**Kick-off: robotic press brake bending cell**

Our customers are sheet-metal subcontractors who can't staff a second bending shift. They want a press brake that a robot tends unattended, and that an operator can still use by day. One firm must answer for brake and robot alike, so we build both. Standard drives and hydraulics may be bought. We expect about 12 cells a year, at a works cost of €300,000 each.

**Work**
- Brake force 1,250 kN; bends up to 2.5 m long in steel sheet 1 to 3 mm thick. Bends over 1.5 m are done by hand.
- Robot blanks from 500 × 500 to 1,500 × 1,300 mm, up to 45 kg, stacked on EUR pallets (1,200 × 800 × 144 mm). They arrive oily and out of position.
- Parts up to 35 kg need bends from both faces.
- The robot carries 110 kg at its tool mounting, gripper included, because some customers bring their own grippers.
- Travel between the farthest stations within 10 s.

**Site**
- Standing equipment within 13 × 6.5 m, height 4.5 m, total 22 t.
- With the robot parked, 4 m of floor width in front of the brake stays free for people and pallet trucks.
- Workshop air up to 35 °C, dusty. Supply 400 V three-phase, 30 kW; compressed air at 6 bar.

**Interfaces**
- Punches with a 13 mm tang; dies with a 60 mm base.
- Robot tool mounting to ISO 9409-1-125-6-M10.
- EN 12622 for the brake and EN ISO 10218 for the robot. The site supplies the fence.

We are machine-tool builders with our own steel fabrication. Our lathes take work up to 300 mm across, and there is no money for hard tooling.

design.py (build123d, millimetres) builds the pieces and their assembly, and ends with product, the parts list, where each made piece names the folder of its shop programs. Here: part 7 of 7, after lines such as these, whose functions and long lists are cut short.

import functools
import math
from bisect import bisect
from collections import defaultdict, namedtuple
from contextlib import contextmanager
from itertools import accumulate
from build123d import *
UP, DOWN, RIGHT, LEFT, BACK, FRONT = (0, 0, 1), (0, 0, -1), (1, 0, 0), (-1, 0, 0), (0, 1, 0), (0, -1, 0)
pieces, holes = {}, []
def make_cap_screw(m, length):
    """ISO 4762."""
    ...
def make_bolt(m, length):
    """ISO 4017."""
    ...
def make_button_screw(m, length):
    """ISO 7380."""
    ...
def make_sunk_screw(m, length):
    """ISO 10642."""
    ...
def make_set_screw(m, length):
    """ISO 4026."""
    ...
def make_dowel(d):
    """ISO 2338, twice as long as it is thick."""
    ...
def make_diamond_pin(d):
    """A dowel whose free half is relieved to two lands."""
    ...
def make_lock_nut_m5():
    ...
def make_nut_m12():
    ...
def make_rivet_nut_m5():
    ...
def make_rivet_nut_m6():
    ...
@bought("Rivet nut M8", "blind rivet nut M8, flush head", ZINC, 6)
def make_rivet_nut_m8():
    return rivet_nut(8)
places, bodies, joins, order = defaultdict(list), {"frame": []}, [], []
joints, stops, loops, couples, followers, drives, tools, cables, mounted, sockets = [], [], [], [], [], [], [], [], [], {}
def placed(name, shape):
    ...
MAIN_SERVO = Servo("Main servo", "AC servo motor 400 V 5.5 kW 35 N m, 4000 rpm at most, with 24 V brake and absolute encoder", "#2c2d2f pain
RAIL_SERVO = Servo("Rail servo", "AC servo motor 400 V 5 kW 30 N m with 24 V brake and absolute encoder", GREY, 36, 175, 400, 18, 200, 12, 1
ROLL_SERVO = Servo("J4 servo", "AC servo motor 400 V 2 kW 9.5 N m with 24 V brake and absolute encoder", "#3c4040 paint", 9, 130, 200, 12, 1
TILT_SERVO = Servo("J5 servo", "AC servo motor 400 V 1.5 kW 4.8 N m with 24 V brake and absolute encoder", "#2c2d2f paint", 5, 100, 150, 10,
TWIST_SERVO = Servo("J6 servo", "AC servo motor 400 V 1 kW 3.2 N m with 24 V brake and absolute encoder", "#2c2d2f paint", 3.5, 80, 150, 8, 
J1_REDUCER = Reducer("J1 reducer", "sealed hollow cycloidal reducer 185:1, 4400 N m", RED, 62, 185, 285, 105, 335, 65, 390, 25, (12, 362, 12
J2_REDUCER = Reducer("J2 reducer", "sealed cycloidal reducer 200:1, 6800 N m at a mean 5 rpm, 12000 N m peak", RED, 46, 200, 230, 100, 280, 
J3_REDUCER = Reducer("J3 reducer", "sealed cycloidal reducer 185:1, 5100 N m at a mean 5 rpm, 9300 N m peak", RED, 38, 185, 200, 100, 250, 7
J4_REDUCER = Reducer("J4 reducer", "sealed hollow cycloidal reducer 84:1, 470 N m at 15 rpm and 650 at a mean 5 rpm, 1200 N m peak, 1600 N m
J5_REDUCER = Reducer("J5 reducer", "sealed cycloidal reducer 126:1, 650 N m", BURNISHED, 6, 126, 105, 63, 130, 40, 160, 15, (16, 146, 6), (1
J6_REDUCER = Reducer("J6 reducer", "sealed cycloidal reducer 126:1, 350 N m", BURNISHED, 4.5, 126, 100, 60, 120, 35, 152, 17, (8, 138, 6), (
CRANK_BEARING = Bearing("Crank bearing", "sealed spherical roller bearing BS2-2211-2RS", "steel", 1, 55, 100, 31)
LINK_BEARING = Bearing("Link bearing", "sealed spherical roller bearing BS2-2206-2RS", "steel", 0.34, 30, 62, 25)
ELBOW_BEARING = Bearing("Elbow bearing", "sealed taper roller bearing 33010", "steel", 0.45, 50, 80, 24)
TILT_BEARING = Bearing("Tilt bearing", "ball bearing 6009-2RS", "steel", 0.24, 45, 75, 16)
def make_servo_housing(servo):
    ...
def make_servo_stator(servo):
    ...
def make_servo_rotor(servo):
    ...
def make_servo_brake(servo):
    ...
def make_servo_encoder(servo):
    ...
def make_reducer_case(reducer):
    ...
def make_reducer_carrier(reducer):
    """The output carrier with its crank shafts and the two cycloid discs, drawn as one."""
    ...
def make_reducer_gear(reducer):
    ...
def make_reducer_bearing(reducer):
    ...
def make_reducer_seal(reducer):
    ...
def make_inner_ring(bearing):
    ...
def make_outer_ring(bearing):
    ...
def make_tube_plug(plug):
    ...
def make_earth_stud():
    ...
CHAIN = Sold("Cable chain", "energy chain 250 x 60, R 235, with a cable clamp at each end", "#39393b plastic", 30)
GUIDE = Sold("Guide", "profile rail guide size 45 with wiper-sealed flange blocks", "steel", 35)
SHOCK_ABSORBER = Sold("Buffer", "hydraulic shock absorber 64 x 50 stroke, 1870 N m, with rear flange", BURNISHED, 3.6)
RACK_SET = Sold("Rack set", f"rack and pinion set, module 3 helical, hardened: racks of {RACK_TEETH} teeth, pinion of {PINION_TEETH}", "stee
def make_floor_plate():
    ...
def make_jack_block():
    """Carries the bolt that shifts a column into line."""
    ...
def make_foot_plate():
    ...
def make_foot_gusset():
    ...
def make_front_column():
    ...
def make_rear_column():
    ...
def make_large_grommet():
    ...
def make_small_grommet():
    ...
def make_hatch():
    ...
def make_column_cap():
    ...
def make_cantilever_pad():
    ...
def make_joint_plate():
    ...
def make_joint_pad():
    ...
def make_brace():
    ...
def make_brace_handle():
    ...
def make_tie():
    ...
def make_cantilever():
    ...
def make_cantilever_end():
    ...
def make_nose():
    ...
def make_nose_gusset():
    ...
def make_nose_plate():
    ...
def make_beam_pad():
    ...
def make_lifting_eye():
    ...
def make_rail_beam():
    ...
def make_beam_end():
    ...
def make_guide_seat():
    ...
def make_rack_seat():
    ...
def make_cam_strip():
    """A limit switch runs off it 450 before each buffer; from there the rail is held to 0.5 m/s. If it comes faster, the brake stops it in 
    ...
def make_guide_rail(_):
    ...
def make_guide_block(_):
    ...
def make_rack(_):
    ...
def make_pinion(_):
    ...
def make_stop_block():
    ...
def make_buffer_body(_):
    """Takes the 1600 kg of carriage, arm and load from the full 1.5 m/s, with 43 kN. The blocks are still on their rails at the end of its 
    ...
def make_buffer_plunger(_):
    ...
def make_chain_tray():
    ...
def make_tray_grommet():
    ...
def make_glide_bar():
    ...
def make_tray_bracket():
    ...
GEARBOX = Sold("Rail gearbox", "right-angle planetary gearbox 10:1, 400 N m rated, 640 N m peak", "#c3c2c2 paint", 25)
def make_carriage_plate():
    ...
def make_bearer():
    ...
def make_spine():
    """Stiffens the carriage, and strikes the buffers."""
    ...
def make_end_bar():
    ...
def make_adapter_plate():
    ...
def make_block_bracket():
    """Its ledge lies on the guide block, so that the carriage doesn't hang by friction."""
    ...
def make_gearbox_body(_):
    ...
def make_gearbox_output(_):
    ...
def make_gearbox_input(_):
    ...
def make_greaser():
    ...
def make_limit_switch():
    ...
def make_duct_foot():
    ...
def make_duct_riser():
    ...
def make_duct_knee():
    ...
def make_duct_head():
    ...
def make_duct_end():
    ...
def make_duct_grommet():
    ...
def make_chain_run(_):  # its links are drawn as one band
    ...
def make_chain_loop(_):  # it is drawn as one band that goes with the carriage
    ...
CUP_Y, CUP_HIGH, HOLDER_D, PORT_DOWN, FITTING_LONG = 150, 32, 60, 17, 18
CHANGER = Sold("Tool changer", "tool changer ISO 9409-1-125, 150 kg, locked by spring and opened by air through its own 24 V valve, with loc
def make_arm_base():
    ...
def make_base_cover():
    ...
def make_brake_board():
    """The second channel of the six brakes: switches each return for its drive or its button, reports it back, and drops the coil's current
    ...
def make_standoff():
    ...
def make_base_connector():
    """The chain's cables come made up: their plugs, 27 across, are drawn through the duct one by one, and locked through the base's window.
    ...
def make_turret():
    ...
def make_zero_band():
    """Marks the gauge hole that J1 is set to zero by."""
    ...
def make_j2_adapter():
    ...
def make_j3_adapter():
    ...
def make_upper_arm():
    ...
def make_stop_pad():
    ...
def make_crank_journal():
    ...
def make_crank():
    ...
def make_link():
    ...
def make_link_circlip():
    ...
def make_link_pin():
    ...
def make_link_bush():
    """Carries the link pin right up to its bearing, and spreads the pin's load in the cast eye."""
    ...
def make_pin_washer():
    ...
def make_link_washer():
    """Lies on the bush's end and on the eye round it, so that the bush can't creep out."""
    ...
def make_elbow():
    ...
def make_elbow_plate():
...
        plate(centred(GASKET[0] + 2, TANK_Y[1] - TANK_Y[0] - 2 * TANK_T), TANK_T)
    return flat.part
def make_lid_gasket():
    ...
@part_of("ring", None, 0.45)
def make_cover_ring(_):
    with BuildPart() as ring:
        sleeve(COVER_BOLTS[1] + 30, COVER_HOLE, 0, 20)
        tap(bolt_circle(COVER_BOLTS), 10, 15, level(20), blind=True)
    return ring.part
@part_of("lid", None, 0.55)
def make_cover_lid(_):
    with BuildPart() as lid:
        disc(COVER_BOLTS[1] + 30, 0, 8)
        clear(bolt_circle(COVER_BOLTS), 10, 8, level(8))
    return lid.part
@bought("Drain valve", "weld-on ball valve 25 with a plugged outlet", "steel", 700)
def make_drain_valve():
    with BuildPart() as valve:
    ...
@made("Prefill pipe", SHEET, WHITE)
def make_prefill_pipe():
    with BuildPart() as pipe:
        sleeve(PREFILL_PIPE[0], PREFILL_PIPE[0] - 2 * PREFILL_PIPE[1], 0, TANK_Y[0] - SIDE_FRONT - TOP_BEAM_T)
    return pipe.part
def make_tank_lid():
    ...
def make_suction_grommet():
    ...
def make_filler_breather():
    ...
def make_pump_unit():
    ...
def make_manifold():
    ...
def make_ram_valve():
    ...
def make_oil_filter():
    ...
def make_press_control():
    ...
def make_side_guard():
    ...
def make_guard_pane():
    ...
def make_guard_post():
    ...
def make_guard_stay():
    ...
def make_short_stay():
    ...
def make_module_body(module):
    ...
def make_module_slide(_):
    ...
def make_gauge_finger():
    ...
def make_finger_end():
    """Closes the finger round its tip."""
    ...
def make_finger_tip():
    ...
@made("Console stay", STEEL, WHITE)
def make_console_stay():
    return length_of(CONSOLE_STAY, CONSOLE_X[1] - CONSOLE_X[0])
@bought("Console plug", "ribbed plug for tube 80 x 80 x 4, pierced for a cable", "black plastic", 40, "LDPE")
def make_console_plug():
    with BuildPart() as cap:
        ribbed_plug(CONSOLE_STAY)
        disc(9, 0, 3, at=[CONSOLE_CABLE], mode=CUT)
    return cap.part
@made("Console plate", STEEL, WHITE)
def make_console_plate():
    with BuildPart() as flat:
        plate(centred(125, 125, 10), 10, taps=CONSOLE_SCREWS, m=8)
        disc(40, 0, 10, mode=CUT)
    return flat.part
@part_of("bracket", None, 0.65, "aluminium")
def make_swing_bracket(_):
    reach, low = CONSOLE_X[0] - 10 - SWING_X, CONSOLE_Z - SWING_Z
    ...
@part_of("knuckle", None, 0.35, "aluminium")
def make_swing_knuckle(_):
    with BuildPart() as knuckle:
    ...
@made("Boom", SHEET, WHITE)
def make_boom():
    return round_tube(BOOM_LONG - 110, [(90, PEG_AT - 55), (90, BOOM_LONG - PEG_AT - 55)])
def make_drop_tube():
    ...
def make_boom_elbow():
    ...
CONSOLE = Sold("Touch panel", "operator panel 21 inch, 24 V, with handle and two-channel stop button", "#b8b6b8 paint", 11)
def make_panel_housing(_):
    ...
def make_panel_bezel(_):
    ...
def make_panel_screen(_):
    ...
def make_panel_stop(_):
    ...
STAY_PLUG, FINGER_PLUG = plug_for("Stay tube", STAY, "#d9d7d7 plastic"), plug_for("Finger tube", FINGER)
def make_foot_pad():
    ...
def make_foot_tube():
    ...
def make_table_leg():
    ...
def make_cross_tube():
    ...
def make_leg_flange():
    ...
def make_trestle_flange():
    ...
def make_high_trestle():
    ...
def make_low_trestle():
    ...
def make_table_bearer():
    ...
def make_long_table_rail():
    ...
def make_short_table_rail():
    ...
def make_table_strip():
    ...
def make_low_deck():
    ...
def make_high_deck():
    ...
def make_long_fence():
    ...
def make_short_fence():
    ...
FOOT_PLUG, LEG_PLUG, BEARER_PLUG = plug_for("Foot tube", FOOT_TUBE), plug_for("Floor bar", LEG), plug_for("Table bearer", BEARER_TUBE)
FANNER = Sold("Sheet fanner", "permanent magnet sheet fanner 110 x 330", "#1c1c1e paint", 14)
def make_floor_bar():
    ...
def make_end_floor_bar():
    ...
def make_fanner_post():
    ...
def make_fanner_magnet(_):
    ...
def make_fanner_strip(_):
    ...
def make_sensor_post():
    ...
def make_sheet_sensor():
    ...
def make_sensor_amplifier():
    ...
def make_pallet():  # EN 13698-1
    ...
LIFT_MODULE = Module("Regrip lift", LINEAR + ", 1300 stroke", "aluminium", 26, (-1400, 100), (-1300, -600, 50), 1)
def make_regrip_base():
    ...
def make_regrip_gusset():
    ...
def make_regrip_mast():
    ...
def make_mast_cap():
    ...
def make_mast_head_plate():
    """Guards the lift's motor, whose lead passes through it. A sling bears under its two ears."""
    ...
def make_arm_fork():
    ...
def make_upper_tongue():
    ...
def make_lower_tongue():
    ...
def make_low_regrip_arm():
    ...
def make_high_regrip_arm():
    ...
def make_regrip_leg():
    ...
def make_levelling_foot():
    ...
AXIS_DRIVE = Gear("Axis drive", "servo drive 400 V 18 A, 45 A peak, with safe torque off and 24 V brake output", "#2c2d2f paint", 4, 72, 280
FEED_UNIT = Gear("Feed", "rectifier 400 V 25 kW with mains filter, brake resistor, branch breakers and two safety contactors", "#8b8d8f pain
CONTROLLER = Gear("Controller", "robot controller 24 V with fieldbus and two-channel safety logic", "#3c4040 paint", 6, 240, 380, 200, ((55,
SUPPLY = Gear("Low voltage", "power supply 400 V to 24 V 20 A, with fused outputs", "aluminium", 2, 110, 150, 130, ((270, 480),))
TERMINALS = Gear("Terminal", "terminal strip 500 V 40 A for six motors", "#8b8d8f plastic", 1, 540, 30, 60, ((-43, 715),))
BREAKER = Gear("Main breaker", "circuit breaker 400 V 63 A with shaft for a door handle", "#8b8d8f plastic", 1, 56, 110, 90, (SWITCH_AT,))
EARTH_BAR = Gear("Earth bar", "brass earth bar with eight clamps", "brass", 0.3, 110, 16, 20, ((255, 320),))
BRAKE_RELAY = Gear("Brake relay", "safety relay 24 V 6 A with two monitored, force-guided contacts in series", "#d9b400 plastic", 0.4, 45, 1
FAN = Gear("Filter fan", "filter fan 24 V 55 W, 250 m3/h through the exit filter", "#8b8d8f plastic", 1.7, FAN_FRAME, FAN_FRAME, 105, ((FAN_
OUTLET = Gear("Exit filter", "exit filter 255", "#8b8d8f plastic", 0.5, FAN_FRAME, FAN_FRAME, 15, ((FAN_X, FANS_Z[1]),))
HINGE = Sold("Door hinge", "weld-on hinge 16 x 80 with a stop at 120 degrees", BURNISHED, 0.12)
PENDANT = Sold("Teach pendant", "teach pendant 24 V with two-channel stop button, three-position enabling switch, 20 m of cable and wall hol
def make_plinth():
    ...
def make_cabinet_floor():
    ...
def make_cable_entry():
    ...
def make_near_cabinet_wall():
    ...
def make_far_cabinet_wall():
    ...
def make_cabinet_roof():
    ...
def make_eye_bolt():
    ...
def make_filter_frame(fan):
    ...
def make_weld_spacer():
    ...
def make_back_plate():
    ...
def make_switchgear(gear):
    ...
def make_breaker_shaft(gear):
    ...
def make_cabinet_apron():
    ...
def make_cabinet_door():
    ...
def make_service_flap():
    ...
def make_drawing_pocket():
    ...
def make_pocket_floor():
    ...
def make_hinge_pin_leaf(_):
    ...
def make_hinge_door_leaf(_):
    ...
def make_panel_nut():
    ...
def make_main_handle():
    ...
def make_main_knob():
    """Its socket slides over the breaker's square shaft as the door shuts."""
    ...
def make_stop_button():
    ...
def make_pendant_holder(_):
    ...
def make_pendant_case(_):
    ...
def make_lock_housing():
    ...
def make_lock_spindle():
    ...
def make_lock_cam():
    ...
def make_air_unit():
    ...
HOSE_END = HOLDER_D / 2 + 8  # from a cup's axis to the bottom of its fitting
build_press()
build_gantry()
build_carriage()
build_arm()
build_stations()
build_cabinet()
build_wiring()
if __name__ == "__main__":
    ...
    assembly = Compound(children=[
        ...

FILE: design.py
        *placed("Boom elbow", make_boom_elbow()),  # Boom elbow
        *placed("Drop tube", make_drop_tube()),  # Drop tube
        *placed("Touch panel housing", make_panel_housing(CONSOLE)),  # Touch panel housing
        *placed("Touch panel bezel", make_panel_bezel(CONSOLE)),  # Touch panel bezel
        *placed("Touch panel screen", make_panel_screen(CONSOLE)),  # Touch panel screen
        *placed("Touch panel stop button", make_panel_stop(CONSOLE)),  # Touch panel stop button
        *placed("Ram", make_ram()),  # Ram
        *placed("Guide short rail", make_short_rail(GUIDE)),  # Guide short rail
        *placed("Guide block", make_guide_block(GUIDE)),  # Guide block
        *placed("Press cylinder barrel", make_cylinder_barrel(CYLINDER)),  # Press cylinder barrel
        *placed("Press cylinder piston", make_cylinder_piston(CYLINDER)),  # Press cylinder piston
        *placed("Rod pin", make_rod_pin()),  # Rod pin
        *placed("Holding valve", make_holding_valve()),  # Holding valve
        *placed("Scale bracket", make_scale_bracket()),  # Scale bracket
        *placed("Ram scale body", make_scale_body(SCALE)),  # Ram scale body
        *placed("Ram scale head", make_scale_head(SCALE)),  # Ram scale head
        *placed("Laser guard", make_laser_guard()),  # Laser guard
        *placed("Heel strip", make_heel_strip()),  # Heel strip
        *placed("Punch holder", make_punch_holder()),  # Punch holder
        *placed("Holder clamp bar", make_holder_clamp_bar()),  # Holder clamp bar
        *placed("Punch jaw", make_punch_jaw()),  # Punch jaw
        *placed("Depth module body", make_module_body(DEPTH_MODULE)),  # Depth module body
        *placed("Depth module slide", make_module_slide(DEPTH_MODULE)),  # Depth module slide
        *placed("Height module body", make_module_body(HEIGHT_MODULE)),  # Height module body
        *placed("Height module slide", make_module_slide(HEIGHT_MODULE)),  # Height module slide
        *placed("Gauge beam body", make_module_body(FINGER_MODULE)),  # Gauge beam body
        *placed("Gauge beam slide", make_module_slide(FINGER_MODULE)),  # Gauge beam slide
        *placed("Gauge finger", make_gauge_finger()),  # Gauge finger
        *placed("Finger end", make_finger_end()),  # Finger end
        *placed("Finger tube plug", make_tube_plug(FINGER_PLUG)),  # Finger tube plug
        *placed("Finger tip", make_finger_tip()),  # Finger tip
        *placed("Lid gasket", make_lid_gasket()),  # Lid gasket
        *placed("Tank lid", make_tank_lid()),  # Tank lid
        *placed("Filler breather", make_filler_breather()),  # Filler breather
        *placed("Suction grommet", make_suction_grommet()),  # Suction grommet
        *placed("Pump unit", make_pump_unit()),  # Pump unit
        *placed("Manifold", make_manifold()),  # Manifold
        *placed("Ram valve", make_ram_valve()),  # Ram valve
        *placed("Oil filter", make_oil_filter()),  # Oil filter
        *placed("Press control", make_press_control()),  # Press control
        *placed("Front cover", make_front_cover()),  # Front cover
        *placed("Hood cheek", make_hood_cheek()),  # Hood cheek
        *placed("Rivet nut M5", make_rivet_nut_m5()),  # Rivet nut M5
        *placed("Hood", make_hood()),  # Hood
        *placed("Hood lid", make_hood_lid()),  # Hood lid
        *placed("Guard stay", make_guard_stay()),  # Guard stay
        *placed("Short stay", make_short_stay()),  # Short stay
        *placed("Guard post", make_guard_post()),  # Guard post
        *placed("Stay tube plug", make_tube_plug(STAY_PLUG)),  # Stay tube plug
        *placed("Rivet nut M6", make_rivet_nut_m6()),  # Rivet nut M6
        *placed("Side guard", make_side_guard()),  # Side guard
        *placed("Guard pane", make_guard_pane()),  # Guard pane
        *placed("Lock nut M5", make_lock_nut_m5()),  # Lock nut M5
        *placed("Floor plate", make_floor_plate()),  # Floor plate
        *placed("Jack block", make_jack_block()),  # Jack block
        *placed("Foot plate", make_foot_plate()),  # Foot plate
        *placed("Front column", make_front_column()),  # Front column
        *placed("Foot gusset", make_foot_gusset()),  # Foot gusset
        *placed("Column cap", make_column_cap()),  # Column cap
        *placed("Joint pad", make_joint_pad()),  # Joint pad
        *placed("Lifting eye", make_lifting_eye()),  # Lifting eye
        *placed("Hatch", make_hatch()),  # Hatch
        *placed("Large grommet", make_large_grommet()),  # Large grommet
        *placed("Rear column", make_rear_column()),  # Rear column
        *placed("Tie", make_tie()),  # Tie
        *placed("Joint plate", make_joint_plate()),  # Joint plate
        *placed("Cantilever", make_cantilever()),  # Cantilever
        *placed("Cantilever pad", make_cantilever_pad()),  # Cantilever pad
        *placed("Nose plate", make_nose_plate()),  # Nose plate
        *placed("Nose", make_nose()),  # Nose
        *placed("Nose gusset", make_nose_gusset()),  # Nose gusset
        *placed("Cantilever end", make_cantilever_end()),  # Cantilever end
        *placed("Brace", make_brace()),  # Brace
        *placed("Brace handle", make_brace_handle()),  # Brace handle
        *placed("Earth stud", make_earth_stud()),  # Earth stud
        *placed("Rail beam", make_rail_beam()),  # Rail beam
        *placed("Beam end", make_beam_end()),  # Beam end
        *placed("Beam pad", make_beam_pad()),  # Beam pad
        *placed("Guide seat", make_guide_seat()),  # Guide seat
        *placed("Cam strip", make_cam_strip()),  # Cam strip
        *placed("Rack seat", make_rack_seat()),  # Rack seat
        *placed("Tray bracket", make_tray_bracket()),  # Tray bracket
        *placed("Chain tray", make_chain_tray()),  # Chain tray
        *placed("Tray grommet", make_tray_grommet()),  # Tray grommet
        *placed("Glide bar", make_glide_bar()),  # Glide bar
        *placed("Rack set rack", make_rack(RACK_SET)),  # Rack set rack
        *placed("Guide rail", make_guide_rail(GUIDE)),  # Guide rail
        *placed("Block bracket", make_block_bracket()),  # Block bracket
        *placed("Carriage plate", make_carriage_plate()),  # Carriage plate
        *placed("Bearer", make_bearer()),  # Bearer
        *placed("Spine", make_spine()),  # Spine
        *placed("End bar", make_end_bar()),  # End bar
        *placed("Duct foot", make_duct_foot()),  # Duct foot
        *placed("Duct riser", make_duct_riser()),  # Duct riser
        *placed("Duct knee", make_duct_knee()),  # Duct knee
        *placed("Duct head", make_duct_head()),  # Duct head
        *placed("Duct end", make_duct_end()),  # Duct end
        *placed("Duct grommet", make_duct_grommet()),  # Duct grommet
        *placed("Limit switch", make_limit_switch()),  # Limit switch
        *placed("Small grommet", make_small_grommet()),  # Small grommet
        *placed("Adapter plate", make_adapter_plate()),  # Adapter plate
        *placed("Rail gearbox output", make_gearbox_output(GEARBOX)),  # Rail gearbox output
        *placed("Rail gearbox input", make_gearbox_input(GEARBOX)),  # Rail gearbox input
        *placed("Rail gearbox body", make_gearbox_body(GEARBOX)),  # Rail gearbox body
        *placed("Rack set pinion", make_pinion(RACK_SET)),  # Rack set pinion
        *placed("Pin washer", make_pin_washer()),  # Pin washer
        *placed("Rail servo housing", make_servo_housing(RAIL_SERVO)),  # Rail servo housing
        *placed("Rail servo rotor", make_servo_rotor(RAIL_SERVO)),  # Rail servo rotor
        *placed("Rail servo stator", make_servo_stator(RAIL_SERVO)),  # Rail servo stator
        *placed("Rail servo brake", make_servo_brake(RAIL_SERVO)),  # Rail servo brake
        *placed("Rail servo encoder", make_servo_encoder(RAIL_SERVO)),  # Rail servo encoder
        *placed("Greaser", make_greaser()),  # Greaser
        *placed("Stop block", make_stop_block()),  # Stop block
        *placed("Buffer body", make_buffer_body(SHOCK_ABSORBER)),  # Buffer body
        *placed("Buffer plunger", make_buffer_plunger(SHOCK_ABSORBER)),  # Buffer plunger
        *placed("Cable chain lying run", make_chain_run(CHAIN)),  # Cable chain lying run
        *placed("Cable chain loop", make_chain_loop(CHAIN)),  # Cable chain loop
        *placed("Arm base", make_arm_base()),  # Arm base
        *placed("Standoff", make_standoff()),  # Standoff
        *placed("Brake board", make_brake_board()),  # Brake board
        *placed("Base connector", make_base_connector()),  # Base connector
        *placed("J1 reducer carrier", make_reducer_carrier(J1_REDUCER)),  # J1 reducer carrier
        *placed("J1 reducer input gear", make_reducer_gear(J1_REDUCER)),  # J1 reducer input gear
        *placed("J1 reducer case", make_reducer_case(J1_REDUCER)),  # J1 reducer case
        *placed("J1 reducer lip seal", make_reducer_seal(J1_REDUCER)),  # J1 reducer lip seal
        *placed("J1 reducer main bearing", make_reducer_bearing(J1_REDUCER)),  # J1 reducer main bearing
        *placed("Turret", make_turret()),  # Turret
        *placed("Zero band", make_zero_band()),  # Zero band
        *placed("Main servo housing", make_servo_housing(MAIN_SERVO)),  # Main servo housing
        *placed("Main servo rotor", make_servo_rotor(MAIN_SERVO)),  # Main servo rotor
        *placed("Main servo stator", make_servo_stator(MAIN_SERVO)),  # Main servo stator
        *placed("Main servo brake", make_servo_brake(MAIN_SERVO)),  # Main servo brake
        *placed("Main servo encoder", make_servo_encoder(MAIN_SERVO)),  # Main servo encoder
        *placed("Upper arm", make_upper_arm()),  # Upper arm
        *placed("Stop pad", make_stop_pad()),  # Stop pad
        *placed("Crank journal", make_crank_journal()),  # Crank journal
        *placed("Crank", make_crank()),  # Crank
        *placed("Link bush", make_link_bush()),  # Link bush
        *placed("Link washer", make_link_washer()),  # Link washer
        *placed("Crank bearing outer ring", make_outer_ring(CRANK_BEARING)),  # Crank bearing outer ring
        *placed("Crank bearing inner ring", make_inner_ring(CRANK_BEARING)),  # Crank bearing inner ring
        *placed("J2 reducer carrier", make_reducer_carrier(J2_REDUCER)),  # J2 reducer carrier
        *placed("J2 reducer input gear", make_reducer_gear(J2_REDUCER)),  # J2 reducer input gear
        *placed("J2 reducer case", make_reducer_case(J2_REDUCER)),  # J2 reducer case
        *placed("J2 reducer lip seal", make_reducer_seal(J2_REDUCER)),  # J2 reducer lip seal
        *placed("J2 reducer main bearing", make_reducer_bearing(J2_REDUCER)),  # J2 reducer main bearing
        *placed("J2 adapter", make_j2_adapter()),  # J2 adapter
        *placed("J3 reducer carrier", make_reducer_carrier(J3_REDUCER)),  # J3 reducer carrier
        *placed("J3 reducer input gear", make_reducer_gear(J3_REDUCER)),  # J3 reducer input gear
        *placed("J3 reducer case", make_reducer_case(J3_REDUCER)),  # J3 reducer case
        *placed("J3 reducer lip seal", make_reducer_seal(J3_REDUCER)),  # J3 reducer lip seal
        *placed("J3 reducer main bearing", make_reducer_bearing(J3_REDUCER)),  # J3 reducer main bearing
        *placed("J3 adapter", make_j3_adapter()),  # J3 adapter
        *placed("Elbow bearing outer ring", make_outer_ring(ELBOW_BEARING)),  # Elbow bearing outer ring
        *placed("Elbow bearing inner ring", make_inner_ring(ELBOW_BEARING)),  # Elbow bearing inner ring
        *placed("Elbow", make_elbow()),  # Elbow
        *placed("Elbow shim", make_elbow_shim()),  # Elbow shim
        *placed("Elbow pin", make_elbow_pin()),  # Elbow pin
        *placed("Elbow plate", make_elbow_plate()),  # Elbow plate
        *placed("Forearm", make_forearm()),  # Forearm
        *placed("J4 motor plate", make_j4_motor_plate()),  # J4 motor plate
        *placed("J4 servo housing", make_servo_housing(ROLL_SERVO)),  # J4 servo housing
        *placed("J4 servo rotor", make_servo_rotor(ROLL_SERVO)),  # J4 servo rotor
        *placed("J4 servo stator", make_servo_stator(ROLL_SERVO)),  # J4 servo stator
        *placed("J4 servo brake", make_servo_brake(ROLL_SERVO)),  # J4 servo brake
        *placed("J4 servo encoder", make_servo_encoder(ROLL_SERVO)),  # J4 servo encoder
        *placed("Shaft coupling", make_shaft_coupling()),  # Shaft coupling
        *placed("Drive shaft", make_drive_shaft()),  # Drive shaft
        *placed("Wrist housing", make_wrist_housing()),  # Wrist housing
        *placed("J4 reducer carrier", make_reducer_carrier(J4_REDUCER)),  # J4 reducer carrier
        *placed("J4 reducer input gear", make_reducer_gear(J4_REDUCER)),  # J4 reducer input gear
        *placed("J4 reducer case", make_reducer_case(J4_REDUCER)),  # J4 reducer case
        *placed("J4 reducer lip seal", make_reducer_seal(J4_REDUCER)),  # J4 reducer lip seal
        *placed("J4 reducer main bearing", make_reducer_bearing(J4_REDUCER)),  # J4 reducer main bearing
        *placed("Cable tube", make_cable_tube()),  # Cable tube
        *placed("Tilt housing", make_tilt_housing()),  # Tilt housing
        *placed("J5 reducer carrier", make_reducer_carrier(J5_REDUCER)),  # J5 reducer carrier
        *placed("J5 reducer input gear", make_reducer_gear(J5_REDUCER)),  # J5 reducer input gear
        *placed("J5 reducer case", make_reducer_case(J5_REDUCER)),  # J5 reducer case
        *placed("J5 reducer lip seal", make_reducer_seal(J5_REDUCER)),  # J5 reducer lip seal
        *placed("J5 reducer main bearing", make_reducer_bearing(J5_REDUCER)),  # J5 reducer main bearing
        *placed("Tilt bearing outer ring", make_outer_ring(TILT_BEARING)),  # Tilt bearing outer ring
        *placed("Tilt bearing inner ring", make_inner_ring(TILT_BEARING)),  # Tilt bearing inner ring
        *placed("Trunnion", make_trunnion()),  # Trunnion
        *placed("J5 motor plate", make_j5_motor_plate()),  # J5 motor plate
        *placed("J5 servo housing", make_servo_housing(TILT_SERVO)),  # J5 servo housing
        *placed("J5 servo rotor", make_servo_rotor(TILT_SERVO)),  # J5 servo rotor
        *placed("J5 servo stator", make_servo_stator(TILT_SERVO)),  # J5 servo stator
        *placed("J5 servo brake", make_servo_brake(TILT_SERVO)),  # J5 servo brake
        *placed("J5 servo encoder", make_servo_encoder(TILT_SERVO)),  # J5 servo encoder
        *placed("Motor pulley", make_motor_pulley()),  # Motor pulley

        *placed("Reducer pulley", make_reducer_pulley()),  # Reducer pulley
        *placed("Wrist belt", make_wrist_belt()),  # Wrist belt
        *placed("Wrist cover", make_wrist_cover()),  # Wrist cover
        *placed("J6 adapter", make_j6_adapter()),  # J6 adapter
        *placed("J6 servo housing", make_servo_housing(TWIST_SERVO)),  # J6 servo housing
        *placed("J6 servo rotor", make_servo_rotor(TWIST_SERVO)),  # J6 servo rotor
        *placed("J6 servo stator", make_servo_stator(TWIST_SERVO)),  # J6 servo stator
        *placed("J6 servo brake", make_servo_brake(TWIST_SERVO)),  # J6 servo brake
        *placed("J6 servo encoder", make_servo_encoder(TWIST_SERVO)),  # J6 servo encoder
        *placed("J6 reducer carrier", make_reducer_carrier(J6_REDUCER)),  # J6 reducer carrier
        *placed("J6 reducer input gear", make_reducer_gear(J6_REDUCER)),  # J6 reducer input gear
        *placed("J6 reducer case", make_reducer_case(J6_REDUCER)),  # J6 reducer case
        *placed("J6 reducer lip seal", make_reducer_seal(J6_REDUCER)),  # J6 reducer lip seal
        *placed("J6 reducer main bearing", make_reducer_bearing(J6_REDUCER)),  # J6 reducer main bearing
        *placed("Tool flange", make_tool_flange()),  # Tool flange
        *placed("Link", make_link()),  # Link
        *placed("Link bearing outer ring", make_outer_ring(LINK_BEARING)),  # Link bearing outer ring
        *placed("Link bearing inner ring", make_inner_ring(LINK_BEARING)),  # Link bearing inner ring
        *placed("Link circlip", make_link_circlip()),  # Link circlip
        *placed("Link pin", make_link_pin()),  # Link pin
        *placed("Base cover", make_base_cover()),  # Base cover
        *placed("Tool changer master", make_changer_master(CHANGER)),  # Tool changer master
        *placed("Tool changer tool plate", make_changer_plate(CHANGER)),  # Tool changer tool plate
        *placed("Gripper plate", make_gripper_plate()),  # Gripper plate
        *placed("Gripper post", make_gripper_post()),  # Gripper post
        *placed("Gripper beam", make_gripper_beam()),  # Gripper beam
        *placed("Gripper stub", make_gripper_stub()),  # Gripper stub
        *placed("Gripper side", make_gripper_side()),  # Gripper side
        *placed("Gripper bar", make_gripper_bar()),  # Gripper bar
        *placed("Short cup holder", make_short_cup_holder()),  # Short cup holder
        *placed("Hose fitting", make_hose_fitting()),  # Hose fitting
        *placed("Cup nipple", make_cup_nipple()),  # Cup nipple
        *placed("Suction cup", make_suction_cup()),  # Suction cup
        *placed("Long cup holder", make_long_cup_holder()),  # Long cup holder
        *placed("Gripper tube plug", make_tube_plug(GRIP_PLUG)),  # Gripper tube plug
        *placed("Vacuum ejector", make_vacuum_ejector()),  # Vacuum ejector
        *placed("Foot pad", make_foot_pad()),  # Foot pad
        *placed("Foot tube", make_foot_tube()),  # Foot tube
        *placed("Foot tube plug", make_tube_plug(FOOT_PLUG)),  # Foot tube plug
        *placed("Table leg", make_table_leg()),  # Table leg
        *placed("Leg flange", make_leg_flange()),  # Leg flange
        *placed("Cross tube", make_cross_tube()),  # Cross tube
        *placed("Trestle flange", make_trestle_flange()),  # Trestle flange
        *placed("High trestle", make_high_trestle()),  # High trestle
        *placed("Table bearer", make_table_bearer()),  # Table bearer
        *placed("Low trestle", make_low_trestle()),  # Low trestle
        *placed("Long table rail", make_long_table_rail()),  # Long table rail
        *placed("Short table rail", make_short_table_rail()),  # Short table rail
        *placed("Long fence", make_long_fence()),  # Long fence
        *placed("Short fence", make_short_fence()),  # Short fence
        *placed("Table bearer plug", make_tube_plug(BEARER_PLUG)),  # Table bearer plug
        *placed("Table strip", make_table_strip()),  # Table strip
        *placed("Low deck", make_low_deck()),  # Low deck
        *placed("High deck", make_high_deck()),  # High deck
        *placed("Floor bar", make_floor_bar()),  # Floor bar
        *placed("End floor bar", make_end_floor_bar()),  # End floor bar
        *placed("Floor bar plug", make_tube_plug(LEG_PLUG)),  # Floor bar plug
        *placed("Fanner post", make_fanner_post()),  # Fanner post
        *placed("Sheet fanner magnet", make_fanner_magnet(FANNER)),  # Sheet fanner magnet
        *placed("Sheet fanner wear strip", make_fanner_strip(FANNER)),  # Sheet fanner wear strip
        *placed("Sensor post", make_sensor_post()),  # Sensor post
        *placed("Sheet sensor", make_sheet_sensor()),  # Sheet sensor
        *placed("Sensor amplifier", make_sensor_amplifier()),  # Sensor amplifier
        *placed("Pallet", make_pallet()),  # Pallet
        *placed("Regrip base", make_regrip_base()),  # Regrip base
        *placed("Regrip mast", make_regrip_mast()),  # Regrip mast
        *placed("Mast cap", make_mast_cap()),  # Mast cap
        *placed("Mast head plate", make_mast_head_plate()),  # Mast head plate
        *placed("Regrip gusset", make_regrip_gusset()),  # Regrip gusset
        *placed("Arm fork", make_arm_fork()),  # Arm fork
        *placed("Lower tongue", make_lower_tongue()),  # Lower tongue
        *placed("Upper tongue", make_upper_tongue()),  # Upper tongue
        *placed("Low regrip arm", make_low_regrip_arm()),  # Low regrip arm
        *placed("Regrip leg", make_regrip_leg()),  # Regrip leg
        *placed("Levelling foot", make_levelling_foot()),  # Levelling foot
        *placed("Regrip lift body", make_module_body(LIFT_MODULE)),  # Regrip lift body
        *placed("Regrip lift slide", make_module_slide(LIFT_MODULE)),  # Regrip lift slide
        *placed("High regrip arm", make_high_regrip_arm()),  # High regrip arm
        *placed("Plinth", make_plinth()),  # Plinth
        *placed("Cabinet floor", make_cabinet_floor()),  # Cabinet floor
        *placed("Near cabinet wall", make_near_cabinet_wall()),  # Near cabinet wall
        *placed("Far cabinet wall", make_far_cabinet_wall()),  # Far cabinet wall
        *placed("Weld spacer", make_weld_spacer()),  # Weld spacer
        *placed("Back plate", make_back_plate()),  # Back plate
        *placed("Cabinet roof", make_cabinet_roof()),  # Cabinet roof
        *placed("Eye bolt", make_eye_bolt()),  # Eye bolt
        *placed("Nut M12", make_nut_m12()),  # Nut M12
        *placed("Door hinge pin leaf", make_hinge_pin_leaf(HINGE)),  # Door hinge pin leaf
        *placed("Door hinge door leaf", make_hinge_door_leaf(HINGE)),  # Door hinge door leaf
        *placed("Cable entry", make_cable_entry()),  # Cable entry
        *placed("Filter fan frame", make_filter_frame(FAN)),  # Filter fan frame
        *placed("Exit filter frame", make_filter_frame(OUTLET)),  # Exit filter frame
        *placed("Axis drive module", make_switchgear(AXIS_DRIVE)),  # Axis drive module
        *placed("Feed module", make_switchgear(FEED_UNIT)),  # Feed module
        *placed("Controller module", make_switchgear(CONTROLLER)),  # Controller module
        *placed("Low voltage module", make_switchgear(SUPPLY)),  # Low voltage module
        *placed("Brake relay module", make_switchgear(BRAKE_RELAY)),  # Brake relay module
        *placed("Terminal module", make_switchgear(TERMINALS)),  # Terminal module
        *placed("Main breaker module", make_switchgear(BREAKER)),  # Main breaker module
        *placed("Main breaker shaft", make_breaker_shaft(BREAKER)),  # Main breaker shaft
        *placed("Earth bar module", make_switchgear(EARTH_BAR)),  # Earth bar module
        *placed("Cabinet apron", make_cabinet_apron()),  # Cabinet apron
        *placed("Cabinet door", make_cabinet_door()),  # Cabinet door
        *placed("Service flap", make_service_flap()),  # Service flap
        *placed("Drawing pocket", make_drawing_pocket()),  # Drawing pocket
        *placed("Pocket floor", make_pocket_floor()),  # Pocket floor
        *placed("Main handle", make_main_handle()),  # Main handle
        *placed("Main handle knob", make_main_knob()),  # Main handle knob
        *placed("Stop button", make_stop_button()),  # Stop button
        *placed("Door lock housing", make_lock_housing()),  # Door lock housing
        *placed("Door lock spindle", make_lock_spindle()),  # Door lock spindle
        *placed("Panel nut", make_panel_nut()),  # Panel nut
        *placed("Lock cam", make_lock_cam()),  # Lock cam
        *placed("Air unit", make_air_unit()),  # Air unit
        *placed("Teach pendant holder", make_pendant_holder(PENDANT)),  # Teach pendant holder
        *placed("Teach pendant case", make_pendant_case(PENDANT)),  # Teach pendant case
        *placed("Bolt M12x30", make_bolt(12, 30)),  # Bolt M12x30
        *placed("Bolt M20x40", make_bolt(20, 40)),  # Bolt M20x40
        *placed("Bolt M20x45", make_bolt(20, 45)),  # Bolt M20x45
        *placed("Bolt M20x70", make_bolt(20, 70)),  # Bolt M20x70
        *placed("Bolt M24x60", make_bolt(24, 60)),  # Bolt M24x60
        *placed("Set screw M6x6", make_set_screw(6, 6)),  # Set screw M6x6
        *placed("Button screw M5x8", make_button_screw(5, 8)),  # Button screw M5x8
        *placed("Button screw M5x12", make_button_screw(5, 12)),  # Button screw M5x12
        *placed("Button screw M5x16", make_button_screw(5, 16)),  # Button screw M5x16
        *placed("Button screw M6x12", make_button_screw(6, 12)),  # Button screw M6x12
        *placed("Button screw M6x16", make_button_screw(6, 16)),  # Button screw M6x16
        *placed("Button screw M8x12", make_button_screw(8, 12)),  # Button screw M8x12
        *placed("Button screw M8x16", make_button_screw(8, 16)),  # Button screw M8x16
        *placed("Cap screw M3x6", make_cap_screw(3, 6)),  # Cap screw M3x6
        *placed("Cap screw M4x12", make_cap_screw(4, 12)),  # Cap screw M4x12
        *placed("Cap screw M5x12", make_cap_screw(5, 12)),  # Cap screw M5x12
        *placed("Cap screw M5x20", make_cap_screw(5, 20)),  # Cap screw M5x20
        *placed("Cap screw M5x25", make_cap_screw(5, 25)),  # Cap screw M5x25
        *placed("Cap screw M5x35", make_cap_screw(5, 35)),  # Cap screw M5x35
        *placed("Cap screw M6x20", make_cap_screw(6, 20)),  # Cap screw M6x20
        *placed("Cap screw M6x25", make_cap_screw(6, 25)),  # Cap screw M6x25
        *placed("Cap screw M6x50", make_cap_screw(6, 50)),  # Cap screw M6x50
        *placed("Cap screw M6x65", make_cap_screw(6, 65)),  # Cap screw M6x65
        *placed("Cap screw M6x80", make_cap_screw(6, 80)),  # Cap screw M6x80
        *placed("Cap screw M8x12", make_cap_screw(8, 12)),  # Cap screw M8x12
        *placed("Cap screw M8x16", make_cap_screw(8, 16)),  # Cap screw M8x16
        *placed("Cap screw M8x20", make_cap_screw(8, 20)),  # Cap screw M8x20
        *placed("Cap screw M8x25", make_cap_screw(8, 25)),  # Cap screw M8x25
        *placed("Cap screw M8x30", make_cap_screw(8, 30)),  # Cap screw M8x30
        *placed("Cap screw M8x35", make_cap_screw(8, 35)),  # Cap screw M8x35
        *placed("Cap screw M8x40", make_cap_screw(8, 40)),  # Cap screw M8x40
        *placed("Cap screw M8x50", make_cap_screw(8, 50)),  # Cap screw M8x50
        *placed("Cap screw M8x100", make_cap_screw(8, 100)),  # Cap screw M8x100
        *placed("Cap screw M10x20", make_cap_screw(10, 20)),  # Cap screw M10x20
        *placed("Cap screw M10x25", make_cap_screw(10, 25)),  # Cap screw M10x25
        *placed("Cap screw M10x30", make_cap_screw(10, 30)),  # Cap screw M10x30
        *placed("Cap screw M10x50", make_cap_screw(10, 50)),  # Cap screw M10x50
        *placed("Cap screw M10x65", make_cap_screw(10, 65)),  # Cap screw M10x65
        *placed("Cap screw M10x75", make_cap_screw(10, 75)),  # Cap screw M10x75
        *placed("Cap screw M10x110", make_cap_screw(10, 110)),  # Cap screw M10x110
        *placed("Cap screw M12x30", make_cap_screw(12, 30)),  # Cap screw M12x30
        *placed("Cap screw M12x35", make_cap_screw(12, 35)),  # Cap screw M12x35
        *placed("Cap screw M12x40", make_cap_screw(12, 40)),  # Cap screw M12x40
        *placed("Cap screw M12x45", make_cap_screw(12, 45)),  # Cap screw M12x45
        *placed("Cap screw M12x60", make_cap_screw(12, 60)),  # Cap screw M12x60
        *placed("Cap screw M12x80", make_cap_screw(12, 80)),  # Cap screw M12x80
        *placed("Cap screw M12x120", make_cap_screw(12, 120)),  # Cap screw M12x120
        *placed("Cap screw M16x65", make_cap_screw(16, 65)),  # Cap screw M16x65
        *placed("Cap screw M16x75", make_cap_screw(16, 75)),  # Cap screw M16x75
        *placed("Cap screw M16x110", make_cap_screw(16, 110)),  # Cap screw M16x110
        *placed("Cap screw M20x70", make_cap_screw(20, 70)),  # Cap screw M20x70
        *placed("Cap screw M20x180", make_cap_screw(20, 180)),  # Cap screw M20x180
        *placed("Dowel 8x16", make_dowel(8)),  # Dowel 8x16
        *placed("Dowel 16x32", make_dowel(16)),  # Dowel 16x32
        *placed("Diamond pin 6x12", make_diamond_pin(6)),  # Diamond pin 6x12
        *placed("Diamond pin 8x16", make_diamond_pin(8)),  # Diamond pin 8x16
        *placed("Diamond pin 10x20", make_diamond_pin(10)),  # Diamond pin 10x20
        *placed("Diamond pin 16x32", make_diamond_pin(16)),  # Diamond pin 16x32
        *placed("Sunk screw M4x10", make_sunk_screw(4, 10)),  # Sunk screw M4x10
        *placed("Sunk screw M8x25", make_sunk_screw(8, 25)),  # Sunk screw M8x25
        *placed("Sunk screw M12x100", make_sunk_screw(12, 100)),  # Sunk screw M12x100
    ])

    (pipe_x, pipe_z), cup = PREFILL_AT[1], places["Long cup holder"][0]
    cup_port = LONG_HOLDER - PORT_DOWN
    carry = {"J2": -45, "J3": 45, "J5": -90}
    product = {
        "name": "Overhead-rail robotic press brake bending cell",
        "yearly": 12,

        "pieces": pieces,
        "bodies": bodies,
        "joins": joins,
        "joints": joints,
        "stops": stops,
        "loops": loops,
        "couples": couples,
        "followers": followers,
        "drives": drives,
        "tools": tools,
        # Supply rails
        #   400 V 3~ 45 A from the mains, through the 63 A main breaker to the feed module (25 kW), whose branch breakers also feed
        #     the press control (11 kW pump) and the low voltage module.
        #   560 V link from the feed module, behind its two safety contactors, to eight axis drives (18 A, 45 A peak).
        #   24 V 20 A from the low voltage module, fused by branch: controller, pendant, fan, limit switches, greaser, dump valve,
        #     the suction and blow-off valves of three ejectors, the changer's valve, sheet sensor.
        #   24 V 6 A for the brakes (0.7 A each) from that module, behind the two contacts of the brake relay.
        #   24 V 10 A in the press control: valves, scales, laser guards, touch panel. Air at 6 bar from the air unit.
        #   Earth: the mains' core and a second conductor go to the earth bar; from there one lead each to the door, the gantry, the
        #     press and the regrip stand, and a core of each motor cable to the arm's base.
        # Loads, their drivers and cables
        #   J1 to J3 motors: drives 1 to 3, each by a 13 mm cable of 4 x 4 mm2 (22 A in this bundle) to the base connector.
        #   J4 to J6 motors: drives 4 to 6, by one 14 mm cable of 12 x 1.5 mm2. From the base connector one hybrid cable goes to each
        #     motor (14 mm with 2.5 mm2 for J1 to J3, 8 mm for the wrist) with its power, brake and encoder cores.
        #   J1 to J6 encoders: drives 1 to 6, by the 14 mm signal trunk.
        #   J1 to J6 brakes, by that trunk, on two channels: the brake relay cuts their plus, and the brake board each return, for the
        #     drive's brake output. The controller reads each return back before it lets an axis run, and so finds a shorted switch or lead.
        #     The board's buttons release a brake only while the pendant's enabling switch holds the relay in.
        #   Rail motor, brake and encoder: drive 7, 14 mm hybrid cable through the chain. Regrip lift: drive 8, 8 mm hybrid cable.
        #   Limit switches and greaser: controller, 6 mm cable through the chain. Fan: low voltage module, 4 mm lead.
        #   Changer's valve and lock sensor, and through its feed-through the gripper's suction valve, blow-off valve and vacuum switch:
        #     controller, 5 mm lead beside the 6 mm hose. The regrip arms' ejectors: 6 mm lead.
        #   Sheet sensor: controller, 6 mm lead. Dump valve, for service only: controller, 4 mm lead.
        #   Pump: starter in the press control, 16 mm cable. Ram valves: its amplifiers; scales: its counters; holding valves on the
        #     cylinders: its safety unit; a 6 mm cable each.
        #   Gauge motors, brakes and encoders: its six drives, an 8 mm hybrid cable each. Laser guards: its safety unit, 6 mm leads.
        #   Stop buttons, each on two channels: on the press's panel (8 mm cable to the safety unit, 10 mm link to the controller), on the
        #     cabinet's door (5 mm lead) and on the pendant (8 mm cable, which reaches every station). Each opens the contactors and the
        #     brake relay, takes the torque off every drive and shuts the holding valves. The air stays on and the ejectors go on sucking,
        #     so the blank stays held. The site's fence, which isn't drawn, has its gate switch and its buttons in the same circuit.
        "cables": cables,
        "order": order,
        "show": [
            {"move": {"rail": -900, "regrip": -700}, "seconds": 0.4},  # away from the regrip stand
            {"move": carry, "seconds": 0.6},
            {"move": {"rail": -7500, "J1": 100, "left finger": -900, "gauge height": 40}, "seconds": 1.2},  # to the blank station
            {"move": {"J2": 0, "J3": 3, "J5": -93, "J6": 10, "right finger": -500}, "seconds": 0.5},  # takes a blank
            {"move": {**carry, "J6": 0, "gauge height": 0}, "seconds": 0.4},
            {"move": {"rail": -4100, "J1": 0, "gauge depth": 150}, "seconds": 0.9},
            {"move": {"J4": 180, "J6": 180}, "seconds": 0.7},  # turns it over, to hold it from below
            {"move": {"J2": -12, "J3": -3, "J5": -105}, "seconds": 0.5},  # lays it on the die
            {"move": {"ram": -STROKE, "J2": -22.5, "J3": 21.5, "J5": -66}, "seconds": 0.6},  # follows the bend
            {"move": {"ram": 0, **carry}, "seconds": 0.5},
        ],
        "stands": False,
        "mounted": mounted,
        "spec": {
            "grams": 18000000,
            "volts": 400,
            "watts": 30000,
            "loads": [{"on": "Die-4", "newtons": 1250000 // DIES, "way": DOWN}, {"on": "Tool flange-1", "newtons": 1100, "way": DOWN}],
            "flows": [{"of": "oil", "bar": 0.5, "in": [pipe_x, TANK_Y[0], pipe_z], "out": [pipe_x, SIDE_FRONT + 2, pipe_z], "bore": 50},
                      {"of": "air", "bar": 0.6, "in": list((cup * Pos(0, 0, LONG_HOLDER + 10)).position), "out": list((cup * Pos(0, -HOSE_END, cup_port)).position), "bore": 3}],
            "mates": [["Tool flange-1", "PCD 125"]],
        },
    }
